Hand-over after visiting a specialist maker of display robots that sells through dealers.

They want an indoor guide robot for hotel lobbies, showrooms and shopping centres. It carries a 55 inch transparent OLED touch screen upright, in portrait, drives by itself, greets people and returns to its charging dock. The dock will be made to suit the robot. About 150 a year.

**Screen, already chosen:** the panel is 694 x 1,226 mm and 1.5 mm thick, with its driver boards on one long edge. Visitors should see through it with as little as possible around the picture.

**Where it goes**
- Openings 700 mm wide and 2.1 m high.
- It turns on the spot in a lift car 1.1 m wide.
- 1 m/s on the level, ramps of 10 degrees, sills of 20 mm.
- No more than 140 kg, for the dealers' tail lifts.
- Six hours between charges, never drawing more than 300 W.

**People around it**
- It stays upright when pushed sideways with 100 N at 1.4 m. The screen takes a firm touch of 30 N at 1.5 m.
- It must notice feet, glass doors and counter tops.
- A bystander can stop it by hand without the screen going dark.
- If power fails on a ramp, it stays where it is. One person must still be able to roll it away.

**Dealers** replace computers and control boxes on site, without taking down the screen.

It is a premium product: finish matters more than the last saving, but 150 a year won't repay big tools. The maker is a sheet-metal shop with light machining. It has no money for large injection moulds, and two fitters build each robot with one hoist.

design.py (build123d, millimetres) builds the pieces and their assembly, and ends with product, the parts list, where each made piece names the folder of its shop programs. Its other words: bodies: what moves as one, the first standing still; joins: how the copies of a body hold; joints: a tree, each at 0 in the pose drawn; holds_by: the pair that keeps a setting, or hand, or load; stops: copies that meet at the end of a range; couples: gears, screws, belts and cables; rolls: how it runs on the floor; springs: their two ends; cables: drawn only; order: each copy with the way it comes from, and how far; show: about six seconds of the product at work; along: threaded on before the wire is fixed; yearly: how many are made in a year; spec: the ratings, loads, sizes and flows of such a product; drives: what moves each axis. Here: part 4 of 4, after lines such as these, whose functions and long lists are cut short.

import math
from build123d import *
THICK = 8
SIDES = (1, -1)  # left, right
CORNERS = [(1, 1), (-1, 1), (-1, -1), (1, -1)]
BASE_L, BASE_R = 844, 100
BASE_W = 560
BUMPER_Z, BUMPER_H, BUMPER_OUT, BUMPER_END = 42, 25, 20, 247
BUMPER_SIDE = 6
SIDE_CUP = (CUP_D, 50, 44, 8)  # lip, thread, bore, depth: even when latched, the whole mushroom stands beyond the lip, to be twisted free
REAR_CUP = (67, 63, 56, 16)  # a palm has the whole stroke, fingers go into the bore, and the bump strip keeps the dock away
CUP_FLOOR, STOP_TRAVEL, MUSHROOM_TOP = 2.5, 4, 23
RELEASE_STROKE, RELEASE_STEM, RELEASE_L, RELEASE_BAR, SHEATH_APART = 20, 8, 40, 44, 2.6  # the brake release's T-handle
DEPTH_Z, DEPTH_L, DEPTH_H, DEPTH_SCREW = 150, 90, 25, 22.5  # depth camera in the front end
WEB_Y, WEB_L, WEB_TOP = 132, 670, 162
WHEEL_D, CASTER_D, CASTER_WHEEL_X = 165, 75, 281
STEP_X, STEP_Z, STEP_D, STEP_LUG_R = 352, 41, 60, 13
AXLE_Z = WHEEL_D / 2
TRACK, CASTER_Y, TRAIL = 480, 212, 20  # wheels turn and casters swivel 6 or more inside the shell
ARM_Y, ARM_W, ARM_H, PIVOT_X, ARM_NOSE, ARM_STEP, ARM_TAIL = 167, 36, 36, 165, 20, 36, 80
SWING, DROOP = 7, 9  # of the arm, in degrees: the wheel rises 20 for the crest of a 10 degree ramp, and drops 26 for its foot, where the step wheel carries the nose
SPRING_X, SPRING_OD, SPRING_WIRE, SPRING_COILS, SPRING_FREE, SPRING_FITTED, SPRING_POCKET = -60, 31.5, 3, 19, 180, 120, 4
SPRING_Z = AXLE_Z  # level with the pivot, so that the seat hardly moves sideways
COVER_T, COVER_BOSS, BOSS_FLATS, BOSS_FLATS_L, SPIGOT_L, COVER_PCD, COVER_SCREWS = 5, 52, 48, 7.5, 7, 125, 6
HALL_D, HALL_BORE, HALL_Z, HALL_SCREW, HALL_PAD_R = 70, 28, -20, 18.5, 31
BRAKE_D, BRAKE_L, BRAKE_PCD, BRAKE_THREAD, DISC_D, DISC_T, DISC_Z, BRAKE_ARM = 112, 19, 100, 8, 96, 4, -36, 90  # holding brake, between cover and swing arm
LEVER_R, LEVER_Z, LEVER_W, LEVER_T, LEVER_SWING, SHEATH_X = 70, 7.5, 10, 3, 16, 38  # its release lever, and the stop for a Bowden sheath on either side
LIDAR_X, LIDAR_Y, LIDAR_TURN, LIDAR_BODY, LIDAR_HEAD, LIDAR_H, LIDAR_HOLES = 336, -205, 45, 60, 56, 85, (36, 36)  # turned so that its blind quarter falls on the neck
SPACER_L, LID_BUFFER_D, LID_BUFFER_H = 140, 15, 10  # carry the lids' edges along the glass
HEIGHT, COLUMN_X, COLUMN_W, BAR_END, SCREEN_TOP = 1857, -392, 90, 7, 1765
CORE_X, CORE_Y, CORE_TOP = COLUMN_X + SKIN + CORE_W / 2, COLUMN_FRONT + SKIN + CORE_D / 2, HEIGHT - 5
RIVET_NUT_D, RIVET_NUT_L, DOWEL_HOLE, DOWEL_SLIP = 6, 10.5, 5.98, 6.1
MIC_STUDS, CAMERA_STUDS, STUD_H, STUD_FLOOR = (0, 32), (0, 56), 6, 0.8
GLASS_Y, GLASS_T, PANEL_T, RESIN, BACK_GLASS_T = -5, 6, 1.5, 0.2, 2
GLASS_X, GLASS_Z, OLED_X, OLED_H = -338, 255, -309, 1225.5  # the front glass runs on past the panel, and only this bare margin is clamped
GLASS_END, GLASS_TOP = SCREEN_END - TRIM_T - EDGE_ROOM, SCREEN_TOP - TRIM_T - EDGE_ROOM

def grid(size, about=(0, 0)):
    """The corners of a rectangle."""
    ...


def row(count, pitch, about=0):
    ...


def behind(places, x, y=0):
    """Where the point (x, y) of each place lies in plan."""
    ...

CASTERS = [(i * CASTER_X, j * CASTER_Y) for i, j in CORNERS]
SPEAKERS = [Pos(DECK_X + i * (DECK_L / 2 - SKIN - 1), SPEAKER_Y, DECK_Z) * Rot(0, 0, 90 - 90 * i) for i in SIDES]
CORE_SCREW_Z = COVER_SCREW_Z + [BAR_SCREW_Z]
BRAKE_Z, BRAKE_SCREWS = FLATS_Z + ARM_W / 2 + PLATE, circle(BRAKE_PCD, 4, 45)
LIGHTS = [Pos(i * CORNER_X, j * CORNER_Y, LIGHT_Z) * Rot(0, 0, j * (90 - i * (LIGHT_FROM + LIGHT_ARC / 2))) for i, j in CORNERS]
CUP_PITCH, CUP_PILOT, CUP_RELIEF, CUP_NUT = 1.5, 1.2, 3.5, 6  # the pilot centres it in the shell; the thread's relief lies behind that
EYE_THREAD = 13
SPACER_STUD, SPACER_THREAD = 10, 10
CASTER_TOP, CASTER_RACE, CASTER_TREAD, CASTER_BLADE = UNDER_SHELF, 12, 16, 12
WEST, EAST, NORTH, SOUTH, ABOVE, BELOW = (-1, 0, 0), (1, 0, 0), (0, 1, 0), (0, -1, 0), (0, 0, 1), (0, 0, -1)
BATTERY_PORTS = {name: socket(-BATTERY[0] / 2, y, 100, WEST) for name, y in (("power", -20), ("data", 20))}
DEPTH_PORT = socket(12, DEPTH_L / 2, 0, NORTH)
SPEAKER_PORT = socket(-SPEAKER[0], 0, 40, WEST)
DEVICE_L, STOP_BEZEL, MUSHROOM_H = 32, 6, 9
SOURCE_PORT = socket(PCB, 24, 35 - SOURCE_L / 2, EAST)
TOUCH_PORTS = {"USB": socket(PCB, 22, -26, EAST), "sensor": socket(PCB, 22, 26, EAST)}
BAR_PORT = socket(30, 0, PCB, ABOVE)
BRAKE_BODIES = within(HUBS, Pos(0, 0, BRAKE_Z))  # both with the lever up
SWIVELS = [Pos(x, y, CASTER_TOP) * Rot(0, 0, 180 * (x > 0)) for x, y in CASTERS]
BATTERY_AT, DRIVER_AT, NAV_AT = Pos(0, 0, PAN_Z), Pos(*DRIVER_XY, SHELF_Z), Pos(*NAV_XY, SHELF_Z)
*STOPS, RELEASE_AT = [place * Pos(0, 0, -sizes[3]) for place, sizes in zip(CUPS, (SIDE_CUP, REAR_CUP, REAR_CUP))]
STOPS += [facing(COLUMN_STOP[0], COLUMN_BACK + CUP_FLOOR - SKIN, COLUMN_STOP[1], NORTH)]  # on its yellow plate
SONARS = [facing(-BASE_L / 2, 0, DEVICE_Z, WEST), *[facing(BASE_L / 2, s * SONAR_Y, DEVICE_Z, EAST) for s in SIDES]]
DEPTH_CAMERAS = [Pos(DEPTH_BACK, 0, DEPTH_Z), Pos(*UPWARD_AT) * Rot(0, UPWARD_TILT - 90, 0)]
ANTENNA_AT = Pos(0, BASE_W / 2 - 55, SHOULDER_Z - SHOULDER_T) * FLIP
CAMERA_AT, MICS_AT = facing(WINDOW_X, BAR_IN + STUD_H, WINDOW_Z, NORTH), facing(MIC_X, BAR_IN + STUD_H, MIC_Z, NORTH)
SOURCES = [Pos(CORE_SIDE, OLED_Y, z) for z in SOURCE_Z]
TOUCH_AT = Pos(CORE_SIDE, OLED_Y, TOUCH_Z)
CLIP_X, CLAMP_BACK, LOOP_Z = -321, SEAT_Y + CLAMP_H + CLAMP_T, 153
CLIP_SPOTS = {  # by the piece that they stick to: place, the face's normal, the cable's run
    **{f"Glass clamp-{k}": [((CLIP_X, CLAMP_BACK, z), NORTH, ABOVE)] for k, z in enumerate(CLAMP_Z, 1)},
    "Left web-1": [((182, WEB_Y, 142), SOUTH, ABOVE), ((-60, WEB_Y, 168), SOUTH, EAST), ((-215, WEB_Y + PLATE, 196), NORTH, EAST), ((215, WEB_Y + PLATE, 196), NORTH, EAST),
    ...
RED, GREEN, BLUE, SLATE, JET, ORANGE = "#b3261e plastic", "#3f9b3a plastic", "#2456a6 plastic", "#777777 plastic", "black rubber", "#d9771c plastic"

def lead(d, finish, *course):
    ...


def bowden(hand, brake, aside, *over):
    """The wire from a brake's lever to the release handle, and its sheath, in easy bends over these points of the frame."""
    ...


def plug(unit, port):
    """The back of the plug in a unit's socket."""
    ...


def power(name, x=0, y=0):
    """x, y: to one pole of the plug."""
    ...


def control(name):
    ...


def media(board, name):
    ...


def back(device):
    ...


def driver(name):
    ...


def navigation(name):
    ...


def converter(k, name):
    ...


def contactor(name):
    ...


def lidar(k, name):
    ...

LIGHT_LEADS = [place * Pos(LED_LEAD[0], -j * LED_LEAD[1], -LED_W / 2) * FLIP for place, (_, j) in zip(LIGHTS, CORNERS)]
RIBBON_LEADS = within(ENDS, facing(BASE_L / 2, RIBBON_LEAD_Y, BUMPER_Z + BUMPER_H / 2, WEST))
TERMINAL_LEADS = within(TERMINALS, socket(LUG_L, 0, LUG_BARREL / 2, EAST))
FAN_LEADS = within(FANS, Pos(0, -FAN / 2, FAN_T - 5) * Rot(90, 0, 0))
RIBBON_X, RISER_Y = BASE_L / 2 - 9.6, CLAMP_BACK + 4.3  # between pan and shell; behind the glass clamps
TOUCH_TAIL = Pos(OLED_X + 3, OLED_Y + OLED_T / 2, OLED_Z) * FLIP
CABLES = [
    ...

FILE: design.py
    lead(3, RED, TERMINAL_LEADS[1], power("dock", -2.75), "yxyzxzyz", -52, -336, -128, 120, 306),
    lead(3, JET, TERMINAL_LEADS[0], power("dock", 2.75), "yxyxzxzyz", -52, -350, -140, -152, 228, 306),
    lead(3, GREEN, TERMINAL_LEADS[2], converter(1, "second out"), "xzxzxyx", 76, 298, 122, 98),
    # 24 V and 12 V
    lead(5, RED, converter(0, "out"), media("display", "power"), "xzyzxzyz", 84, 234, 76, 270, 308),
    lead(4, RED, converter(0, "second out"), media("amplifier", "power"), "xzxzxyxzyz", 94, 306, 202, 256, 394, 54, 306),
    lead(4, RED, converter(1, "out"), control("supply"), "xzyxzxzyz", 94, 318, -128, -136, 126, 158),
    lead(4, RED, control("media"), media("computer", "power"), "zyxzxyzyz", 230, 102, -164, 262, 70, 306),
    lead(4, RED, control("navigation"), navigation("power"), "zxyxzyx", 166, -204, 128, 182),
    # data and sensors in the base
    lead(4, SLATE, control("driver"), driver("control"), "zxzx", 192, 179),
    lead(3, SLATE, control("serial"), navigation("serial"), "zxzyx", 192, 188),
    lead(4, BLUE, navigation("media"), media("computer", "LAN"), "xzxyzxyzyz", 182, 230, 82, 108, 262, 70, 306),
    lead(2, JET, ANTENNA_AT * Pos(30, 0, 1), navigation("antenna"), "zyxzyx", 202, 128, 192),
    lead(4, BLUE, lidar(0, "data"), navigation("front lidar"), "zyxyzx", 150, -143, 372),
    lead(3, JET, control("front lidar"), lidar(0, "power"), "zyxyzyz", 172, -114, -150, 146),
    lead(4, BLUE, lidar(1, "data"), navigation("rear lidar"), "zyzxzxyx", 150, 140, 196, 288, 372),
    lead(3, JET, control("rear lidar"), lidar(1, "power"), "zxyxyzyz", 168, -258, 100, 150, 146),
    lead(4, JET, plug(DEPTH_CAMERAS[0], DEPTH_PORT), navigation("depth"), "yzyx", 98),
    lead(4, JET, plug(DEPTH_CAMERAS[1], DEPTH_PORT), navigation("upward"), "yzyzxzyxyzx", 170, 330, 62, 256, 60, 208, 20, 366),
    lead(3, SLATE, plug(BATTERY_AT, BATTERY_PORTS["data"]), control("battery"), "xzyz", 174),
    # stop circuit
    lead(4, JET, control("contactor"), contactor("control"), "zxyxzxyx", 204, -120, -118, 0, 86),
    lead(3, JET, control("relay"), power("relay"), "zxyzyz", 210, -100, 322),
    lead(4, JET, control("side stop"), back(STOPS[0]), "zxyxy", -333, -146),
    lead(4, JET, control("rear stop"), back(STOPS[1]), "zxzyx", 180, -340),
    lead(4, JET, STOPS[2] * Pos(0, -11, -13), back(STOPS[1]) * Pos(0, -6), "zyxzxzyxzx", 332, 64, -140, 238, -290, 196, -350),
    # ultrasonic sensors, bump strips and lights
    lead(3, SLATE, back(SONARS[0]), control("sonar"), "xz"),
    *[lead(3, SLATE, back(place), control(f"{hand} sonar"), "xzyxz", 356, 195) for hand, place in zip(("left", "right"), SONARS[1:])],
    lead(2.4, SLATE, RIBBON_LEADS[0], control("front bumper"), "xzxyxyxz", RIBBON_X, 170, 192, 128, -216),
    lead(2.4, SLATE, RIBBON_LEADS[1], control("rear bumper"), "xzxzyxzxz", -RIBBON_X, 128, -384, 108, -324, 152),
    lead(2.4, SLATE, LIGHT_LEADS[0], control("front left light"), "zxyzxzxyxz", 108, 362, 122, 166, -110, 149, -210),
    lead(2.4, SLATE, LIGHT_LEADS[1], control("rear left light"), "zyxzyxz", 108, 203, -195, 177),
    lead(2.4, SLATE, LIGHT_LEADS[2], control("rear right light"), "zyzyxz", 108, -140, 160),
    lead(2.4, SLATE, LIGHT_LEADS[3], control("front right light"), "zyxzxyz", 108, -108, 366, 177),
    # housing and column
    lead(5, JET, media("computer", "HDMI"), media("display", "HDMI"), "zxz", 308),
    lead(5, JET, media("display", "video"), media("timing", "video"), "zxz", 308),
    lead(4, JET, plug(SOURCES[0], SOURCE_PORT), media("timing", "lower source"), "xzyxz", -334, 306),
    lead(4, JET, plug(SOURCES[1], SOURCE_PORT), media("timing", "upper source"), "xzyxz", -328, 314),
    lead(3, SLATE, plug(TOUCH_AT, TOUCH_PORTS["USB"]), media("computer", "touch"), "xzyxzyz", -338, 272, 82, 302),
    lead(3, SLATE, plug(CAMERA_AT, BAR_PORT), media("computer", "camera"), "yzxzyzxzyz", RISER_Y, 1792, CLIP_X + 1.7, 350, 88, 272, 302),
    lead(3, SLATE, plug(MICS_AT, BAR_PORT), media("computer", "microphones"), "yxzyzxzyz", RISER_Y, CLIP_X - 1.7, 326, 48, 256, 302),
    lead(3, SLATE, media("computer", "sound"), media("amplifier", "sound"), "zxz", 302),
    lead(3, JET, media("amplifier", "right speaker"), plug(SPEAKERS[0], SPEAKER_PORT), "zxyxyzx", 316, 394, -82, 326),
    lead(3, JET, media("amplifier", "left speaker"), plug(SPEAKERS[1], SPEAKER_PORT), "zyzxzxyx", 302, 54, 256, -324, -348),
    lead(2, JET, FAN_LEADS[0], media("computer", "left fan"), "zyxzxz", 272, 34, 296),
    lead(2, JET, FAN_LEADS[1], media("computer", "right fan"), "zxzyz", 280, 296),
    lead(0.6, ORANGE, plug(TOUCH_AT, TOUCH_PORTS["sensor"]), TOUCH_TAIL, "xyxz", -344),
    # brake release: both sheaths cross their webs behind the springs, and the left one passes behind the battery
    *bowden("left", BRAKE_BODIES[0], -SHEATH_APART, ((-175, WEB_Y, 178), SOUTH), ((-175, 40, 157), SOUTH), ((-175, -40, 157), SOUTH)),
    *bowden("right", BRAKE_BODIES[1], SHEATH_APART, ((-183, -WEB_Y, 167), (-0.7, 0.7, 0))),
]

# ---------------------------------------------------------------- the product

def some(name, first, last=None):
    """The copies 1 to first, or first to last."""
    return [f"{name}-{k}" for k in (range(1, first + 1) if last is None else range(first, last + 1))]


def share(name, count, k):
    """The k-th lot of count copies."""
    return some(name, count * (k - 1) + 1, count * k)


def put(pieces, way=None, travel=60):
    step = {"put": [pieces] if isinstance(pieces, str) else pieces}
    return {**step, "from": list(way), "travel": travel} if way else step


def lead_in(piece, *moves):
    return {"put": [piece] if isinstance(piece, str) else piece, "path": [list(move) for move in moves]}


def group(name, *steps):
    return {"group": name, "steps": list(steps)}


def made(name, material, finish, **more):
    return {name: {"folder": name.lower().replace(" ", "_"), "material": material, "finish": finish, **more}}


def bought(name, what, finish=None, grams=None, **more):
    return {name: {"bought": what, **({"finish": finish} if finish else {}), **({"grams": grams} if grams else {}), **more}}


def thread(d, pitch, start, end, male=False):
    return {"male": male, "d": d, "pitch": pitch, "from": list(start), "to": list(end)}


def tapped(d, pitch, points, z0, z1):
    return [thread(d, pitch, (x, y, z0), (x, y, z1)) for x, y in points]


S235, DC01, GALVANISED, ALUMINIUM, PROFILE = "mild steel S235", "steel DC01", "galvanised steel DX51D", "aluminium 6061-T6", "aluminium 6063-T6"
BLACK, GREY, WHITE, ZINC, BOARD, DARK = "#161616 paint", "#c4c4c4 paint", "#ececec paint", "zinc steel", "#1c6b3a plastic", "#1a1a1a plastic"
DEVICE_THREAD = [thread(22, 1, (0, 0, 0), (0, 0, -DEVICE_L), male=True)]
CASTER, STOP_BUTTON = "twin-wheel swivel caster 75 mm, 100 high, 100 kg", "emergency stop button 22 mm, 2 NC, 6 A, 30 mm mushroom, twist to release"
HUB_MOTOR = "frameless outer-rotor brushless motor 36 V 250 W, 27 slots, 30 poles, 10.4 N m rated, 20 N m peak"
BRAKE = "thin spring-applied holding brake 12 N m, 24 V 16 W, 4 W once lifted, with release lever and interlock contact"
RELEASE = "T-handle cable control 22 mm, stroke 20, turn to lock, with two Bowden cables"
GLASS_DENSITY, RESIN_DENSITY = 0.0025, 0.001


def arm_steps(k, s):
    return [group(f"arm {k}", put(f"Swing arm-{k}"), put(f"Pivot bush-{2 * k - 1}", NORTH), put(f"Pivot bush-{2 * k}", SOUTH), put(share("Carrier dowel", 2, k), ABOVE)),
            group(f"strut {k}", put(f"Spring guide-{k}"), put(f"Bump buffer-{k}", BELOW), put(f"Wheel spring-{k}", BELOW, 110)),
            put(f"Droop pad-{k}", ABOVE, 30), lead_in(f"@arm {k}", (0, 0, 40), (0, s * 160, 0)), put(f"Pivot pin-{k}", (0, s, 0), 120), put(f"Pivot clip-{k}", ABOVE, 40),
            lead_in(f"@strut {k}", (-70, 0, 0), (0, s * 140, 0)), put(f"Guide screw-{k}", ABOVE), put(f"Caster carrier-{k}", ABOVE), put(share("Carrier screw", 4, k), ABOVE)]


def wheel_steps(k, s):
    out, inward = (0, s, 0), (0, -s, 0)
    return [group(f"rotor {k}", put(f"Hub rim-{k}"), put(f"Magnet ring-{k}", inward), put(f"Tyre-{k}", inward), put([f"Rim bearing outer-{k}", f"Rim bearing inner-{k}"], inward)),
            group(f"hub cover {k}", put(f"Hub cover-{k}"), put([f"Cover bearing outer-{k}", f"Cover bearing inner-{k}"], out), put(f"Encoder ring-{k}", out), put(f"Hub seal-{k}", out)),
            group(f"stator {k}", put(f"Stator-{k}"), put(share("Hall latch", 3, k), inward, 20), put(f"Hall board-{k}", inward), put(share("Hall screw", 2, k), inward)),
            group(f"brake {k}", put([f"Brake body-{k}", f"Brake disc-{k}", f"Brake lever-{k}"]), put(f"Brake plate-{k}", inward), put(share("Brake screw", 4, k), inward)),
            # a guide on the axle keeps the rotor off the stator and holds it against the magnets' pull
            group(f"motor {k}", put(f"Hub axle-{k}"), put([f"Stator key-{k}", f"Slot grommet-{k}"], ABOVE), put(f"@stator {k}", out), put(f"Stator circlip-{k}", out), put(f"@hub cover {k}", inward, 100),
                  put(f"@rotor {k}", out, 80), put(share("Hub screw", COVER_SCREWS, k), inward), put(f"@brake {k}", inward, 80), put(f"Axle boot-{k}", inward)),
            put(f"@motor {k}", BELOW, 180), put(f"Axle cap-{k}", BELOW, 90), put(share("Cap screw", 2, k), BELOW, 90), put(f"Brake plate screw-{k}", out, 100)]


def tray_steps(k, board):
    return [group(f"tray {k}", put(f"Board tray-{k}"), put(share("Base standoff", 4, k), BELOW), put(board, ABOVE), put(share("Board screw", 4, k), ABOVE)), put(f"@tray {k}", ABOVE, 160), put(share("Tray screw", 4, k), ABOVE, 160)]


def cup_steps(k, cup, locknut, device, out):
    inward = [-v for v in out]
    return [group(f"cup {k}", put(cup), put(device, out, 80), put(f"Panel nut-{k}", inward)), put(f"@cup {k}", out, 80), put(locknut, inward, 80)]


def depth_steps(k, bracket, *aside):
    view = toward(DEPTH_CAMERAS[k - 1])
    return [group(f"depth camera {k}", put(bracket), put(f"Depth camera-{k}", view), put(share("Depth screw", 2, k), [-v for v in view])), lead_in(f"@depth camera {k}", *aside, (0, 0, 170))]


def cup_thread(sizes):
    return [thread(sizes[1], CUP_PITCH, (0, 0, -sizes[3] - CUP_FLOOR), (0, 0, -CUP_RELIEF), male=True)]


def cup_pieces(name, sizes, finish, grams):
    d = sizes[1]
    return {**made(name, ALUMINIUM, finish, threads=cup_thread(sizes)),
            **bought(f"{name} nut", f"locknut EN 62444 M{d}x1.5", "brass", grams, threads=[thread(d, CUP_PITCH, (0, 0, 0), (0, 0, CUP_NUT))])}


CLIP_HOSTS = [(f"Cable clip-{k}", *spot) for k, spot in enumerate([(host, normal) for host, spots in CLIP_SPOTS.items() for _, normal, _ in spots], 1)]


def clip_steps(*hosts):
    return [put(clip, normal, 6) for clip, host, normal in CLIP_HOSTS if host in hosts]


def toward(place):
    return tuple(round(v, 4) for v in (place * Pos(1, 0, 0)).position - place.position)


HANDS = (("left", 1, 1), ("right", 2, -1))
CASTER_NAMES, CASTER_BODIES = ("front left", "rear left", "rear right", "front right"), ("left arm", "frame", "frame", "right arm")
STOP_NAMES = (("side stop", 1, NORTH), ("rear stop", 2, EAST), ("column stop", 3, SOUTH))


def swivels(front, rear):
    return {f"{name} swivel": front if name.startswith("front") else rear for name in CASTER_NAMES}


product = {
    "name": "Mobile transparent OLED display robot",
    "yearly": 150,
    "pieces": {
        **made("Chassis pan", S235, BLACK), **made("Left web", S235, BLACK), **made("Right web", S235, BLACK), **made("Pivot yoke", S235, BLACK), **made("Step lug", S235, BLACK),
        **bought("Post nut", "weld nut DIN 929 M6", "steel", 3, material=S235, threads=[thread(6, 1, (0, 0, 0), (0, 0, 5))]),
        **made("Step wheel", "acetal (POM)", "#8c8c8c plastic"), **made("Step sleeve", "stainless steel 303", "stainless steel"),
        **bought("Step bolt", "ISO4762 M8x45"), **bought("Step nut", "ISO10511 M8"),
        **bought("Caster plate", CASTER, ZINC, 270), **bought("Caster swivel", CASTER, ZINC, 220), **bought("Caster wheels", CASTER, "#969696 plastic", 260), **bought("Caster screw", "ISO4762 M6x16"), **bought("Caster nut", "ISO10511 M6"),
        **made("Caster carrier", ALUMINIUM, "aluminium"), **bought("Carrier dowel", "ISO2338 6x12"), **bought("Carrier screw", "ISO4762 M6x25"), **bought("Front caster screw", "ISO4762 M6x25"),
        **made("Swing arm", ALUMINIUM, "aluminium"), **made("Pivot bush", "phosphor bronze", "bronze"), **made("Pivot pin", "steel C45", "blackened steel"), **bought("Pivot clip", "DIN6799 9"),
        **made("Axle cap", S235, ZINC), **bought("Cap screw", "ISO4762 M6x25"), **made("Wheel spring", "spring steel", "blackened steel"), **made("Spring guide", ALUMINIUM, "aluminium"),
        **bought("Guide screw", "ISO4762 M6x16"), **bought("Bump buffer", "FOOT 20x8"), **made("Droop pad", "rubber EPDM", "black rubber"),
        **made("Hub axle", "steel C45", "steel"), **bought("Stator key", "parallel key DIN 6885 A 6x6x14", "steel", 4), **bought("Stator circlip", "circlip DIN 471 20x1.2", "blackened steel", 1.3, material="spring steel"),
        **bought("Slot grommet", "oval cable grommet 18 x 10", "black rubber", 0.3, material="silicone"), **bought("Axle boot", "cable grommet cap for a 19 mm axle", "black rubber", 2, material="rubber EPDM"),
        **bought("Ring terminal", "ring terminal DIN 46234 4-2.5, tinned", "steel", 1, material="copper"), **bought("Cable clip", "self-adhesive cable clip for cables to 6 mm", "#e8e8e0 plastic", 0.5, material="PA6"),
        **bought("Motor lead clip", "self-adhesive cable clip for bundles to 11 mm", "#e8e8e0 plastic", 0.6, material="PA6"),
        **bought("Stator", HUB_MOTOR, "copper", 1700, threads=tapped(3, 0.5, [(x, 0) for x in row(2, 2 * HALL_SCREW)], HALL_Z, HALL_Z + 8)), **bought("Magnet ring", HUB_MOTOR, "steel", 550),
        **made("Hall board", "FR4", BOARD), **bought("Hall screw", "ISO7380 M3x6"), **bought("Hall latch", "Hall latch SS41F, 5 V 0.03 W", DARK, 0.1),
        **bought("Encoder ring", "magnetic encoder ring 46 x 56 x 3.5, one track of 40 pole pairs", DARK, 11),
        **bought("Brake body", BRAKE, ZINC, 950, threads=tapped(4, 0.7, BRAKE_SCREWS, 0, BRAKE_THREAD)), **bought("Brake disc", BRAKE, "#4a4038 plastic", 45), **bought("Brake lever", BRAKE, ZINC, 6),
        **made("Brake plate", S235, ZINC), **bought("Brake screw", "ISO10642 M4x10"), **bought("Brake plate screw", "ISO7380 M5x12"),
        # both bearings are sealed on both sides (2RS)
        **bought("Cover bearing inner", "BEARING 6004"), **bought("Cover bearing outer", "BEARING 6004"), **bought("Rim bearing inner", "BEARING 6002"), **bought("Rim bearing outer", "BEARING 6002"),
        **made("Hub rim", ALUMINIUM, BLACK), **made("Hub cover", ALUMINIUM, "aluminium"), **bought("Hub seal", "ORING 112x2"), **bought("Hub screw", "ISO7380 M4x12"),
        **bought("Tyre", "solid polyurethane tyre 165 x 52", "black rubber", 440),
        **bought("Battery", "LiFePO4 battery pack 38.4 V 30 Ah, with BMS protection and thermistor", "#24407a plastic", 10500),
        **made("Battery plate", S235, BLACK), **made("Battery fence", S235, BLACK), **bought("Plate screw", "ISO10642 M4x8"),
        **made("Strap pad", "foam", "black foam"), **made("Battery strap", GALVANISED, ZINC), **bought("Strap screw", "ISO7380 M4x6"),
        **made("Board tray", GALVANISED, ZINC), **bought("Tray screw", "ISO7380 M4x6"), **bought("Base standoff", "STANDOFF M3x8"),
        **made("Power board", "FR4", BOARD), **made("Base controller", "FR4", BOARD), **bought("Board screw", "ISO7380 M3x6"),
        **bought("Motor driver", "two-channel servo driver 24 to 48 V, 15 A rated and 30 A peak a channel, CAN, safe torque off, two 24 V outputs for holding brakes", DARK, 430),
        **bought("Navigation computer", "fanless computer 12 V 15 W, 8 GB, 128 GB", "aluminium", 600),
        **bought("Display converter", "DC-DC converter 30 to 60 V in, 24 V 10 A out", "aluminium", 280), **bought("Logic converter", "DC-DC converter 30 to 60 V in, 12 V 10 A out", "aluminium", 280),
        **bought("Contactor", "DC contactor 60 V 50 A with mirror contact, coil 12 V 3 W", DARK, 190), **bought("Supply screw", "ISO7380 M4x6"),
        **made("Lidar stool", DC01, BLACK), **bought("Lidar", "lidar 905 nm, 270 degrees, 25 m, 12 V 3 W", DARK, 200, threads=tapped(3, 0.5, grid(LIDAR_HOLES), 0, 8)), **bought("Lidar screw", "ISO7380 M3x6"), **bought("Stool screw", "ISO7380 M3x6"),
        **bought("Stool shim", "shim washer DIN 988 3 x 6 x 0.5", "steel", 0.1, material="spring steel"),
        **made("Depth bracket", DC01, BLACK), **bought("Depth screw", "ISO7380 M3x6"), **bought("Shelf screw", "ISO7380 M4x6"), **made("Camera stand", DC01, BLACK), **bought("Stand screw", "ISO7380 M4x6"),
        **bought("Depth camera", "depth camera 79 x 63 degrees, USB 5 V 2.5 W", "aluminium", 75, threads=[thread(3, 0.5, (0, y, 0), (8, y, 0)) for y in row(2, 2 * DEPTH_SCREW)]),
        **made("Lower shell", DC01, GREY), **made("Wall bracket", DC01, GREY), **bought("Shell screw", "ISO7380 M4x6"), **made("Skirt rail", S235, GREY),
        **made("Panel jamb", S235, GREY), **made("Front panel", DC01, GREY), **made("Rear panel", DC01, GREY), **bought("Panel screw", "ISO7380 M4x6"),
        **made("Light lens", "PC", "#46ff46 plastic"), **made("Lamp housing", "PC", "white plastic"), **bought("Light strip", "green COB LED strip 12 V 1.2 W, self-adhesive", "white plastic", 4),
        **bought("Ribbon switch", "ribbon switch 820 x 16, 24 V 1 A, with 8k2 end resistor, self-adhesive", "black plastic", 60), **made("Bump strip", "rubber EPDM", "black rubber"), **made("Bump core", "foam", "black foam"),
        **bought("Lead grommet", "cable grommet 6 x 3", "black rubber", 0.1, material="rubber EPDM"), **cup_pieces("Side cup", SIDE_CUP, "#5e1418 paint", 33), **cup_pieces("Rear cup", REAR_CUP, "#5e1418 paint", 55),
        **made("Release cup", ALUMINIUM, GREY, folder="rear_cup", threads=cup_thread(REAR_CUP)),
        **bought("Release guide", RELEASE, ZINC, 110, threads=[thread(22, 1, (0, 0, 0), (0, 0, -RELEASE_L), male=True)]), **bought("Release handle", RELEASE, DARK, 25),
        **bought("Stop switch", STOP_BUTTON, DARK, 30, threads=DEVICE_THREAD), **bought("Stop mushroom", STOP_BUTTON, "#c0182c plastic", 10),
        **bought("Stop plate", "yellow plate 60 x 1 for a 22 mm emergency stop button, self-adhesive", "#f2c400 plastic", 3),
        **bought("Main switch", "latching push switch 22 mm, 48 V 25 A", "stainless steel", 40, threads=DEVICE_THREAD),
        **bought("Charging socket", "two-pole charging socket 22 mm with cap, 60 V 10 A", DARK, 25, threads=DEVICE_THREAD),
        **bought("Ultrasonic sensor", "ultrasonic sensor 22 mm, 40 kHz, 5 V 0.1 W", DARK, 20, threads=DEVICE_THREAD),
        **bought("Panel nut", "panel nut M22x1", "brass", 4, threads=[thread(22, 1, (0, 0, 0), (0, 0, 3))]),
        **made("Contact block", "acetal (POM)", DARK), **made("Charging contact", "copper", "nickel"), **bought("Contact screw", "ISO7380 M4x12"), **bought("Block screw", "ISO7380 M4x12"),
        **bought("Lug washer", "conical spring washer DIN 6796 M4", ZINC, 0.4, material="spring steel"), **bought("Lug screw", "ISO7380 M4x10"),
        **made("Depth window", "acrylic", "clear"), **made("Shoulder", "ABS", "#c4c4c4 plastic"), **bought("Antenna", "flexible antenna 2.4 and 5 GHz, self-adhesive", DARK, 3), **bought("Shoulder screw", "ISO7380 M4x8"),
        **made("Deck plate", S235, BLACK), **made("Deck rim", DC01, BLACK), **made("Neck", DC01, BLACK), **bought("Window liner", "grommet strip, self-adhesive, 640 long", "black rubber", 12, material="rubber EPDM"),
        **bought("Weld nut", "weld nut DIN 929 M8", "steel", 6, material=S235, threads=[thread(8, 1.25, (0, 0, 0), (0, 0, 6.5))]), **bought("Foot dowel", "ISO2338 6x12"), **bought("Deck screw", "ISO4762 M6x16"),
        **bought("Eye bolt", "eye bolt DIN 580 M8, 140 kg", ZINC, 55, material="steel C45", threads=[thread(8, 1.25, (0, 0, 0), (0, 0, -EYE_THREAD), male=True)]),
        **made("Housing wall", DC01, GREY), **made("Lid ledge", S235, GREY), **bought("Housing screw", "ISO7380 M4x6"),

        **bought("Fan", "fan 80 x 25, 12 V 1.5 W", DARK, 75, material="PBT-GF30"), **bought("Fan screw", "ISO7380 M4x35"), **bought("Fan nut", "ISO10511 M4"),
        **bought("Speaker", "box speaker 20 W 8 ohm", DARK, 280), **bought("Speaker screw", "ISO7380 M4x6"),
        **made("Media tray", GALVANISED, ZINC), **bought("Media tray screw", "ISO7380 M4x6"), **bought("Media standoff", "STANDOFF M3x8"), **bought("Media screw", "ISO7380 M3x6"),
        **bought("Timing board", "timing board for a 55 inch OLED panel, 24 V 6 W", BOARD, 70), **bought("Display controller", "display controller 24 V 8 W, HDMI, USB, RS232", BOARD, 190),
        **bought("Media computer", "media computer 12 V 15 W, eight cores, 8 GB, 128 GB", BOARD, 210), **bought("Amplifier", "class D amplifier 24 V, 2 x 20 W", BOARD, 45),
        **made("Front lid", "aluminium 5052-H32", GREY), **made("Rear lid", "aluminium 5052-H32", GREY), **bought("Lid screw", "ISO10642 M3x6"),
        **bought("Lid pull", "recessed pull 84 x 36", DARK, 14, material="ABS"),
        **bought("Lid spacer", "hexagon spacer M4 x 140, male and female, 8 across flats", ZINC, 61, material="free-cutting steel 11SMnPb30",
                 threads=[thread(4, 0.7, (0, 0, 0), (0, 0, -SPACER_STUD), male=True), *tapped(4, 0.7, [(0, 0)], SPACER_L, SPACER_L - SPACER_THREAD)]),
        **bought("Lid buffer", "rubber buffer 15 x 10 with M4 stud", "black rubber", 4, threads=[thread(4, 0.7, (0, 0, 0), (0, 0, 2 - SPACER_THREAD), male=True)]),
        **made("Column foot", S235, WHITE), **bought("Foot screw", "ISO4762 M8x20"), **made("Column core", S235, WHITE), **made("Gusset", S235, WHITE), **made("Column shell", DC01, WHITE),
        **made("Glass seat", S235, WHITE), **made("Cover post", S235, WHITE),
        **bought("Weld standoff", "tapped weld stud ISO 13918 IT M3, 6 x 6", "steel", 1, material=S235, threads=[thread(3, 0.5, (0, 0, STUD_H), (0, 0, STUD_FLOOR))]),
        **made("Camera window", "acrylic", "#050505 plastic"), **made("Microphone seal", "foam", "black foam"),
        **bought("Camera", "4K camera board, USB 5 V 1.5 W", DARK, 25), **bought("Microphone array", "four-microphone array, USB 5 V 1 W", BOARD, 18), **bought("Bar board screw", "ISO7380 M3x6"),
        **made("Column cover", DC01, WHITE), **made("Bar cover", DC01, WHITE), **bought("Cover screw", "ISO7380 M4x12"),
        **bought("Rivet nut", "rivet nut M4 with a flush head", ZINC, 1.3, material=S235, threads=[thread(4, 0.7, (0, 0, 0), (0, 0, -RIVET_NUT_L))]),
        **bought("Front glass", "toughened glass 6 mm, edges polished", "clear", round(GLASS_DENSITY * (GLASS_END - GLASS_X) * (GLASS_TOP - GLASS_Z) * GLASS_T), material="glass"),
        **bought("OLED panel", "55 inch transparent OLED panel 1920 x 1080 with touch film, 24 V 120 W", "clear", round((GLASS_DENSITY * PANEL_T + 2 * RESIN_DENSITY * RESIN) * (GLASS_END - OLED_X) * OLED_H), material="glass"),
        **bought("Rear glass", "strengthened glass 2 mm", "clear", round(GLASS_DENSITY * (GLASS_END - OLED_X) * OLED_H * BACK_GLASS_T), material="glass"),
        **bought("Source board", "source driver board of the OLED panel", BOARD, 70), **bought("Touch controller", "ten-point touch controller, USB 5 V 0.5 W", BOARD, 12),
        **made("Top trim", PROFILE, "#303030 paint"), **made("Side trim", PROFILE, "#303030 paint"), **made("Sill trim", PROFILE, "#303030 paint"), **made("Sill strip", PROFILE, "#303030 paint"),
        **made("Front gasket", "silicone", "black rubber"), **made("Rear gasket", "silicone", "black rubber"), **made("Glass clamp", PROFILE, "aluminium"), **made("Clamp pad", "silicone", "black rubber"), **bought("Clamp screw", "ISO4762 M5x25"),
        **made("Glass shoe", "rubber EPDM", "black rubber"), **made("Foot angle", PROFILE, "aluminium"), **bought("Angle washer", "thick washer DIN 7349 M4", ZINC, 1.2),
    },
    "bodies": {
        "frame": ["Chassis pan-1"],
        **{f"{hand} arm": [f"{name}-{k}" for name in ("Swing arm", "Axle cap", "Hub axle", "Stator key", "Slot grommet", "Axle boot", "Stator", "Stator circlip", "Hall board", "Cover bearing inner", "Rim bearing inner",
                                                       "Brake body", "Brake plate", "Brake plate screw", "Caster carrier")] + [f"Caster plate-{CASTER_NAMES.index(f'front {hand}') + 1}"]
           + [copy for name, count in (("Pivot bush", 2), ("Cap screw", 2), ("Carrier dowel", 2), ("Carrier screw", 4), ("Front caster screw", 4), ("Caster nut", 4), ("Hall screw", 2), ("Hall latch", 3), ("Brake screw", 4))
              for copy in share(name, count, k)] for hand, k, _ in HANDS},
        **{f"{hand} brake lever": [f"Brake lever-{k}"] for hand, k, _ in HANDS},
        "brake release": ["Release handle-1"],
        **{f"{hand} wheel": [f"{name}-{k}" for name in ("Hub rim", "Magnet ring", "Tyre", "Hub cover", "Encoder ring", "Hub seal", "Cover bearing outer", "Rim bearing outer", "Brake disc")] + share("Hub screw", COVER_SCREWS, k) for hand, k, _ in HANDS},
        **{f"{name} swivel": [f"Caster swivel-{k}"] for k, name in enumerate(CASTER_NAMES, 1)},
        **{f"{name} caster": [f"Caster wheels-{k}"] for k, name in enumerate(CASTER_NAMES, 1)},
        "step wheel": ["Step wheel-1"],
        **{name: [f"Stop mushroom-{k}"] for name, k, _ in STOP_NAMES},
    },
    "joins": [
        # MAG stitch welds; the ledge is welded from below, the fences are plug welded
        *[[copy, "Chassis pan-1", "weld"] for copy in ["Left web-1", "Right web-1", *some("Pivot yoke", 2), *some("Step lug", 2)]], *[[copy, "Battery plate-1", "weld"] for copy in some("Battery fence", 2)],
        *[[copy, "Deck plate-1", "weld"] for copy in ["Deck rim-1", "Neck-1"]], ["Lid ledge-1", "Housing wall-1", "weld"],
        *[[copy, "Column core-1", "weld"] for copy in ["Column foot-1", "Column shell-1", "Glass seat-1", *some("Gusset", 2)]], *[[copy, "Column foot-1", "weld"] for copy in some("Gusset", 2)],
        ["Glass seat-1", "Column shell-1", "weld"],
        # spot, projection and stud welds
        *[[copy, f"{hand.title()} web-1", "weld"] for hand, k, _ in HANDS for copy in share("Post nut", 4, k)], *[[copy, "Deck plate-1", "weld"] for copy in some("Weld nut", 8)],
        *[[copy, "Lower shell-1", "weld"] for copy in some("Wall bracket", 12) + some("Panel jamb", 4) + some("Skirt rail", 2)], *[[copy, "Housing wall-1", "weld"] for copy in some("Wall bracket", 13, 18)],
        *[[copy, "Column shell-1", "weld"] for copy in some("Cover post", 3) + some("Weld standoff", 4)],
        *[[f"{a}-{k}", f"{b}-{k}", how] for k in (1, 2) for a, b, how in (
            ("Stator", "Hub axle", "press"), ("Stator key", "Hub axle", "press"), ("Cover bearing inner", "Hub axle", "press"), ("Cover bearing outer", "Hub cover", "press"),
            ("Rim bearing outer", "Hub rim", "press"), ("Magnet ring", "Hub rim", "glue"), ("Tyre", "Hub rim", "glue"), ("Encoder ring", "Hub cover", "glue"), ("Bump buffer", "Spring guide", "glue"),
            ("Slot grommet", "Hub axle", "glue"), ("Axle boot", "Hub axle", "glue"), ("Pivot clip", "Pivot pin", "snap"), ("Stator circlip", "Hub axle", "snap"))],
        *[[copy, f"Swing arm-{k}", "press"] for k in (1, 2) for copy in share("Pivot bush", 2, k) + share("Carrier dowel", 2, k)], *[[copy, "Chassis pan-1", "glue"] for copy in some("Droop pad", 2)],
        *[[copy, f"Stator-{k}", "glue"] for k in (1, 2) for copy in share("Hall latch", 3, k)], ["Lid pull-1", "Front lid-1", "glue"], ["Lid pull-2", "Rear lid-1", "glue"],
        *[[copy, f"Battery strap-{k}", "glue"] for k in (1, 2) for copy in share("Strap pad", 2, k)], *[[copy, "Deck plate-1", "glue"] for copy in some("Window liner", 2)],
        *[[copy, "Column core-1", "crimp"] for copy in some("Rivet nut", len(CORE_SCREW_Z))],
        *[[copy, f"Board tray-{k}", "press"] for k in (1, 2) for copy in share("Base standoff", 4, k)], *[[copy, "Media tray-1", "press"] for copy in some("Media standoff", 16)], *[[copy, "Deck plate-1", "press"] for copy in some("Foot dowel", 2)],
        *[[copy, "Lower shell-1", "glue"] for copy in some("Light lens", 4) + some("Ribbon switch", 2) + some("Bump strip", 2) + some("Lead grommet", 2)], ["Depth window-1", "Front panel-1", "glue"],
        *[[f"{name}-{k}", f"Lamp housing-{k}", "glue"] for k in range(1, 5) for name in ("Light strip", "Light lens")], ["Antenna-1", "Shoulder-1", "glue"], ["Depth window-2", "Rear lid-1", "glue"],
        *[[f"Bump core-{k}", f"Bump strip-{k}", "glue"] for k in (1, 2)], *[[f"Clamp pad-{k}", f"Glass clamp-{k}", "glue"] for k in range(1, 6)],
        ["Stop plate-1", "Column cover-1", "glue"], ["Camera window-1", "Column shell-1", "glue"], ["Microphone seal-1", "Column shell-1", "glue"], ["Touch controller-1", "Column core-1", "glue"], ["Front gasket-1", "Glass seat-1", "glue"],
        *[[clip, host, "glue"] for clip, host, _ in CLIP_HOSTS], *[[copy, f"{hand.title()} web-1", "glue"] for hand, k, _ in HANDS for copy in share("Motor lead clip", 2, k)],
        # clear optical resin in the stack and elastic adhesive on the trims; the source boards hang on bonded flex tails and are taped to the core
        *[[copy, "Front glass-1", "glue"] for copy in ("OLED panel-1", "Top trim-1", "Side trim-1", "Sill trim-1", "Sill strip-1", "Glass shoe-1")], ["Rear glass-1", "OLED panel-1", "glue"], ["Rear gasket-1", "Rear glass-1", "glue"],
        *[[copy, host, "glue"] for copy in some("Source board", 2) for host in ("OLED panel-1", "Column core-1")],
    ],
    "joints": [
        *[{"name": f"{hand} suspension", "type": "hinge", "on": "frame", "moves": f"{hand} arm", "at": [PIVOT_X, s * ARM_Y, AXLE_Z], "axis": NORTH, "range": [-DROOP, SWING]} for hand, _, s in HANDS],
        *[{"name": f"{hand} drive", "type": "hinge", "on": f"{hand} arm", "moves": f"{hand} wheel", "at": [0, s * TRACK / 2, AXLE_Z], "axis": NORTH} for hand, _, s in HANDS],
        *[{"name": f"{name} swivel", "type": "hinge", "on": body, "moves": f"{name} swivel", "at": [x, y, CASTER_TOP - THICK], "axis": ABOVE} for name, body, (x, y) in zip(CASTER_NAMES, CASTER_BODIES, CASTERS)],
        *[{"name": f"{name} roll", "type": "hinge", "on": f"{name} swivel", "moves": f"{name} caster", "at": [*at, CASTER_D / 2], "axis": NORTH} for name, at in zip(CASTER_NAMES, behind(SWIVELS, TRAIL))],
        {"name": "step roll", "type": "hinge", "on": "frame", "moves": "step wheel", "at": [STEP_X, 0, STEP_Z], "axis": NORTH},
        # a stop button latches when pressed and is let go by a twist; only its stroke is a joint
        *[{"name": name, "type": "slide", "on": "frame", "moves": name, "at": list(STOPS[k - 1].position), "axis": way, "range": [0, STOP_TRAVEL], "holds_by": [f"Stop switch-{k}", f"Stop mushroom-{k}"]} for name, k, way in STOP_NAMES],
        # the brake release is pulled out and locked by a quarter turn; only its stroke is a joint
        {"name": "brake release", "type": "slide", "on": "frame", "moves": "brake release", "at": list(RELEASE_AT.position), "axis": WEST, "range": [0, RELEASE_STROKE], "holds_by": ["Release guide-1", "Release handle-1"]},
        *[{"name": f"{hand} brake lever", "type": "hinge", "on": f"{hand} arm", "moves": f"{hand} brake lever", "at": list((brake * Pos(0, 0, LEVER_Z)).position), "axis": SOUTH, "range": [0, LEVER_SWING]}
          for (hand, _, _), brake in zip(HANDS, BRAKE_BODIES)],
    ],
    "couples": [{"follows": f"{hand} brake lever", "drive": "brake release", "ratio": LEVER_SWING / RELEASE_STROKE, "cable": True} for hand, _, _ in HANDS],
    "stops": [stop for hand, k, _ in HANDS for stop in ({"joint": f"{hand} suspension", "at": SWING, "between": [f"Swing arm-{k}", f"Bump buffer-{k}"]},
                                                        {"joint": f"{hand} suspension", "at": -DROOP, "between": [f"Swing arm-{k}", f"Droop pad-{k}"]})],
    "springs": [{"copy": f"Wheel spring-{k}", "from": [f"{hand} arm", [SPRING_X, s * ARM_Y, SPRING_Z]], "to": ["frame", [SPRING_X, s * ARM_Y, SPRING_Z + SPRING_FITTED]]} for hand, k, s in HANDS],
    # Direct drive: 1 m/s is 695 degrees a second. Each wheel gives 1 N m on the level, 3.6 at 0.5 m/s2, and 10 up a 10 degree ramp, where the controller allows 0.5 m/s and 0.25 m/s2.
    # The T-handle in the rear panel lifts both brakes without any supply, and about 30 N should then roll the robot on the level; with the levers' contacts open, the driver won't run.
    # Sills and ramps are taken forward, step wheel first; it reverses only into its dock. It slows to 0.3 m/s within 1 m of what lidars, depth cameras or sonars see in its way, and to 0.1 m/s
    # within 0.3 m and in the dock. From that it stops in 7 mm, 40 ms of delay included, within the 9 that a bump strip gives after it has switched.
    "drives": [{"joint": f"{hand} drive", "by": [f"Stator-{k}", f"Magnet ring-{k}"], "rated": 10.4, "peak": 20, "speed": 695, "brake": True} for hand, k, _ in HANDS],
    "rolls": {"along": EAST, "wheels": [[f"{hand} drive", f"Tyre-{k}"] for hand, k, _ in HANDS] + [[f"{name} roll", f"Caster wheels-{k}"] for k, name in enumerate(CASTER_NAMES, 1)]},
    # Rails
    #   38.4 V  battery (30 Ah, with its own protection), 25 A fuse on the power board, main switch; charged at 43.2 V and 6.5 A from dock or socket through diodes and a 10 A fuse
    #   38.4 V  drives (12 A), 20 A fuse, through the contactor to the motor driver; 4 mm2 wires and a 23 A plug. A solid-state relay on the power board first charges the driver through 22 ohm (2 A)
    #   24 V    motor driver, for both brakes (1.3 A to lift them, 0.7 A at half the voltage to hold)
    #   24 V    display converter, 10 A fuse: display controller, which feeds timing board and panel (5.6 A), and amplifier (1.7 A)
    #   12 V    logic converter, 5 A fuse, shared out by the base controller (3.9 A): both computers and, behind a 2 A polyfuse, lidars, lights and the stop circuit; its minus is bonded to the deck
    #   5 V     base controller for the ultrasonic sensors; motor driver for the Hall boards; the computers' USB for depth cameras, camera, microphones and touch
    #   Each job on the power board has a plug of its own family; only dock and socket share one, and both lie behind a diode. The battery's lead ends in shrouded sockets
    # Drives and inputs
    #   each hub motor: one channel of the motor driver, by a three-core lead of 1 mm2 (7 A rated, 15 A peak) through the axle; its Hall latches and encoder (6400 counts) by the seven-core lead beside it
    #   each brake: its output on the motor driver, by a two-core lead
    #   all three stop buttons, by four-core leads, the column's by way of the rear one: their first contacts lie in series with the contactor's coil and the relay's input, their second ones with the driver's safe torque off input, on the minus side.
    #     Either channel cuts the drives and lets the brakes fall in while the computers stay on; the base controller restarts only if both channels and the contactor's mirror contact have opened
    #   both bump strips: a window comparator on the base controller, which opens both stop channels without the processor when a strip is pressed or its lead is broken
    #   three ultrasonic sensors, which also see glass, and lights: base controller; motor driver and battery: its CAN bus; navigation computer: its serial line
    #   lidars (Ethernet), both depth cameras (USB) and antenna: navigation computer, which has a LAN lead to the media computer
    #   camera, microphones and touch controller (USB, down the column), both fans (12 V), video (HDMI) and sound: media computer; speakers: amplifier
    # Usual draw, 163 W; 222 W with a full white picture
    #   panel 61 of its 120, its boards 14, both computers 30, sensors, lights and fans 22, contactor and brakes 11,
    #   driving and sound 12, converters' loss 13. Nine tenths of the battery's 1152 Wh then last 6.4 hours
    # The leads of battery, end panels, column stop and lights and the Bowden cables have 200 of slack, so that battery, panels, column cover and shell can be drawn away before they are unplugged; they are drawn without it
    "cables": CABLES,
    "order": [  # screws without a lock nut get medium threadlocker, except those of lids, covers and ring terminals
        group("chassis", put("Chassis pan-1"), put(some("Pivot yoke", 2), ABOVE), put(["Left web-1", "Right web-1"], ABOVE, 100), *[lead_in(share("Post nut", 4, k), (0, 0, -20), (0, s * 120, 0)) for _, k, s in HANDS],
              put(some("Step lug", 2), BELOW)),
        put("@chassis"),  # on a stand, until the base is on its wheels
        *arm_steps(1, 1), *arm_steps(2, -1),
        *[put([f"Caster plate-{k}", f"Caster swivel-{k}", f"Caster wheels-{k}"], BELOW) for k in range(1, 5)], put(some("Caster screw", 8) + some("Front caster screw", 8), ABOVE, 100),
        *[lead_in([copy for k, copy in enumerate(some("Caster nut", 16)) if CORNERS[k % 4][1] == s], (0, 0, -12), (0, s * 6, 0), (0, 0, -90)) for s in SIDES],  # past the wheels
        group("step wheel", put("Step wheel-1"), put("Step sleeve-1", NORTH)), put("@step wheel", EAST, 100), put("Step bolt-1", SOUTH), put("Step nut-1", NORTH),
        *wheel_steps(1, 1), *wheel_steps(2, -1),
        *tray_steps(1, "Base controller-1"), put(["Motor driver-1", "Navigation computer-1"], ABOVE, 150),
        put(some("Stool shim", 8), ABOVE, 150), *[step for k in (1, 2) for step in (group(f"lidar {k}", put(f"Lidar-{k}"), put(f"Lidar stool-{k}", BELOW), put(share("Lidar screw", 4, k), BELOW)), put(f"@lidar {k}", ABOVE, 150))], put(some("Stool screw", 8), ABOVE, 150),
        *depth_steps(1, "Depth bracket-1"), put(some("Shelf screw", 10), ABOVE, 150),
        *clip_steps("Chassis pan-1", "Left web-1", "Right web-1"), *[put(share("Motor lead clip", 2, k), (0, -s, 0), 6) for _, k, s in HANDS],
        *[group(f"strap {k}", put(f"Battery strap-{k}"), put(share("Strap pad", 2, k), BELOW, 160)) for k in (1, 2)], group("battery weldment", put("Battery plate-1"), put(some("Battery fence", 2), ABOVE)),
        group("battery", put("@battery weldment"), put("Battery-1", ABOVE), put("@strap 1", ABOVE, 160), put("@strap 2", ABOVE, 160), put(some("Strap screw", 4), ABOVE, 160)),
        put("@battery", BELOW, 200), put(some("Plate screw", 8), BELOW),
        group("shell weldment", put("Lower shell-1"), put(some("Wall bracket", 12), BELOW, 100), put(some("Panel jamb", 4) + some("Skirt rail", 2), ABOVE, 100)),
        group("dock contacts", put("Contact block-1"), put(some("Charging contact", 2), WEST), put(some("Contact screw", 4), EAST), put(some("Ring terminal", 2), EAST), put(some("Lug washer", 2), EAST), put(some("Lug screw", 2), EAST)),
        *[group(f"lamp {k}", put(f"Lamp housing-{k}"), put(f"Light strip-{k}", toward(place)), put(f"Light lens-{k}", toward(place))) for k, place in enumerate(LIGHTS, 1)],
        *[group(f"bumper {k}", put(f"Bump strip-{k}"), put(f"Bump core-{k}", inward, 200)) for k, inward in ((1, WEST), (2, EAST))],
        group("shell", put("@shell weldment"), *[put(f"@lamp {k}", [-v for v in toward(place)]) for k, place in enumerate(LIGHTS, 1)],
              *cup_steps(1, "Side cup-1", "Side cup nut-1", ["Stop switch-1", "Stop mushroom-1"], SOUTH), put("Lead grommet-1", WEST), put("Lead grommet-2", EAST),
              put("Ribbon switch-1", EAST, 200), put("Ribbon switch-2", WEST, 200), put("@bumper 1", EAST, 200), put("@bumper 2", WEST, 200)),
        put("@shell", BELOW, 200), put(some("Shell screw", 12), BELOW, 110),
        group("front panel", put("Front panel-1"), put("Depth window-1", WEST), put(some("Ultrasonic sensor", 2, 3), EAST), put(some("Panel nut", 7, 8), WEST)),
        group("rear panel", put("Rear panel-1"), *cup_steps(2, "Rear cup-1", "Rear cup nut-1", ["Stop switch-2", "Stop mushroom-2"], WEST),
              *cup_steps(3, "Release cup-1", "Rear cup nut-2", ["Release guide-1", "Release handle-1"], WEST),
              put(["Main switch-1", "Charging socket-1", "Ultrasonic sensor-1"], WEST), put(some("Panel nut", 4, 6), EAST), put("@dock contacts", EAST), put(some("Block screw", 2), WEST)),
        put("@front panel", EAST), put(share("Panel screw", 4, 1), EAST), put("@rear panel", WEST, 80), put(share("Panel screw", 4, 2), WEST),
        # The base now stands on its wheels, and is plugged and tried from above, with a bridge in place of the column's stop button. In service, driver, computer, controller, lidars and depth camera come out through the end panels' openings, 290 x 89.
        group("shoulder", put("Shoulder-1"), put("Antenna-1", BELOW)), put("@shoulder", ABOVE, 80), put(some("Shoulder screw", 4), ABOVE),
        group("deck weldment", put("Deck plate-1"), put(some("Weld nut", 8), BELOW), put("Neck-1", BELOW), put("Deck rim-1", BELOW)),
        group("deck", put("@deck weldment"), put(some("Foot dowel", 2) + some("Window liner", 2) + some("Eye bolt", 4), ABOVE)),
        put("@deck", ABOVE), put(some("Deck screw", 8), ABOVE), put(some("Speaker", 2), ABOVE), put(some("Speaker screw", 4), ABOVE, 100),
        group("housing weldment", put("Housing wall-1"), put(some("Wall bracket", 13, 18), BELOW), put("Lid ledge-1", ABOVE)),
        group("housing", put("@housing weldment"), put(some("Fan", 2), SOUTH), put(some("Fan screw", 8), NORTH), put(some("Fan nut", 8), SOUTH, 30)), put("@housing", ABOVE, 120), put(some("Housing screw", 6), ABOVE, 170),
        group("column weldment", put("Column core-1"), put("Column foot-1", BELOW), put("Gusset-1", NORTH), put("Gusset-2", SOUTH), put("Column shell-1", SOUTH, 100), put("Glass seat-1", NORTH, 80),
              put(some("Weld standoff", 4), NORTH, 80), put(some("Cover post", 3), NORTH, 80)),
        group("column", put("@column weldment"), put(some("Rivet nut", len(CORE_SCREW_Z)), NORTH),
              put(["Camera window-1", "Microphone seal-1", "Front gasket-1", "Touch controller-1"], NORTH, 80), put(["Camera-1", "Microphone array-1"], NORTH, 80), put(some("Bar board screw", 4), NORTH, 80)),
        put("@column", ABOVE, 170), put(some("Foot screw", 4), ABOVE, 170),
        group("screen", put("Front glass-1"), put("OLED panel-1", NORTH), put("Rear glass-1", NORTH), put(some("Source board", 2), WEST), put("Sill trim-1", NORTH), put("Sill strip-1", SOUTH), put("Side trim-1", EAST), put("Top trim-1", ABOVE),
              put("Rear gasket-1", NORTH), put("Glass shoe-1", BELOW)),
        lead_in("@screen", (0, 60, 0), (0, 0, 170)),
        *[step for k in range(1, 6) for step in (group(f"clamp {k}", put(f"Glass clamp-{k}"), put(f"Clamp pad-{k}", SOUTH)), put(f"@clamp {k}", NORTH))], put(some("Clamp screw", 10), NORTH), *clip_steps(*some("Glass clamp", 5)),
        lead_in("Foot angle-1", (0, -25, 0), (0, 0, 170)), lead_in("Foot angle-2", (0, 60, 0), (0, 0, 170)), put(some("Angle washer", 8), ABOVE, 170), put(some("Lid spacer", 8), ABOVE, 170), put(some("Lid buffer", 8), ABOVE, 30),
        *tray_steps(2, "Power board-1"), put(["Display converter-1", "Logic converter-1", "Contactor-1", "Ring terminal-3"], ABOVE, 170), put(some("Supply screw", 7), ABOVE, 170),
        group("media", put("Media tray-1"), put(some("Media standoff", 16), BELOW), put(["Timing board-1", "Display controller-1", "Media computer-1", "Amplifier-1"], ABOVE), put(some("Media screw", 16), ABOVE), *clip_steps("Media tray-1")),
        put("@media", ABOVE, 170), put(some("Media tray screw", 4), ABOVE, 170), *depth_steps(2, "Camera stand-1", (0, 0, 30), (-20, 0, 0)), put(some("Stand screw", 2), ABOVE, 170),
        group("lid 1", put("Front lid-1"), put("Lid pull-1", BELOW)), group("lid 2", put("Rear lid-1"), put(["Lid pull-2", "Depth window-2"], BELOW)),
        *[lead_in(f"@lid {k}", (0, 0, 25), (0, j * 300, 0)) for k, j in ((1, -1), (2, 1))],
        put(some("Lid screw", 12), ABOVE, 30),
        group("column cover", put("Column cover-1"), put("Stop plate-1", NORTH), put(["Stop switch-3", "Stop mushroom-3"], NORTH, 80), put("Panel nut-9", SOUTH)),
        put("@column cover", NORTH), put("Bar cover-1", NORTH), put(some("Cover screw", 10), NORTH),
    ],
    "show": [
        {"light": True, "seconds": 0.4},
        {"move": {**swivels(0, 180), "roll": 100}, "seconds": 0.8},
        {"move": {"roll": 1500}, "seconds": 2.7},
        {"move": {**swivels(180, 0), "roll": 1400}, "seconds": 0.9},
        {"move": {"roll": 1200}, "seconds": 1.3},
    ],
    "spec": {"size": [BASE_L + 2 * BUMPER_OUT, BASE_W + BUMPER_SIDE + MUSHROOM_TOP - SIDE_CUP[3], HEIGHT], "grams": 113500, "volts": 38.4, "watts": 300, "run_hours": 6,
             "loads": [{"on": "Front glass-1", "newtons": 30, "way": NORTH, "at": [300, GLASS_Y, 1500]},  # a firm touch
                       {"on": "Column core-1", "newtons": 100, "way": SOUTH, "at": [CORE_X, CORE_Y, 1400]},  # pushed aside by hand
                       *[{"joint": f"{hand} drive", "newton_metres": 20} for hand, _, _ in HANDS]]},
}
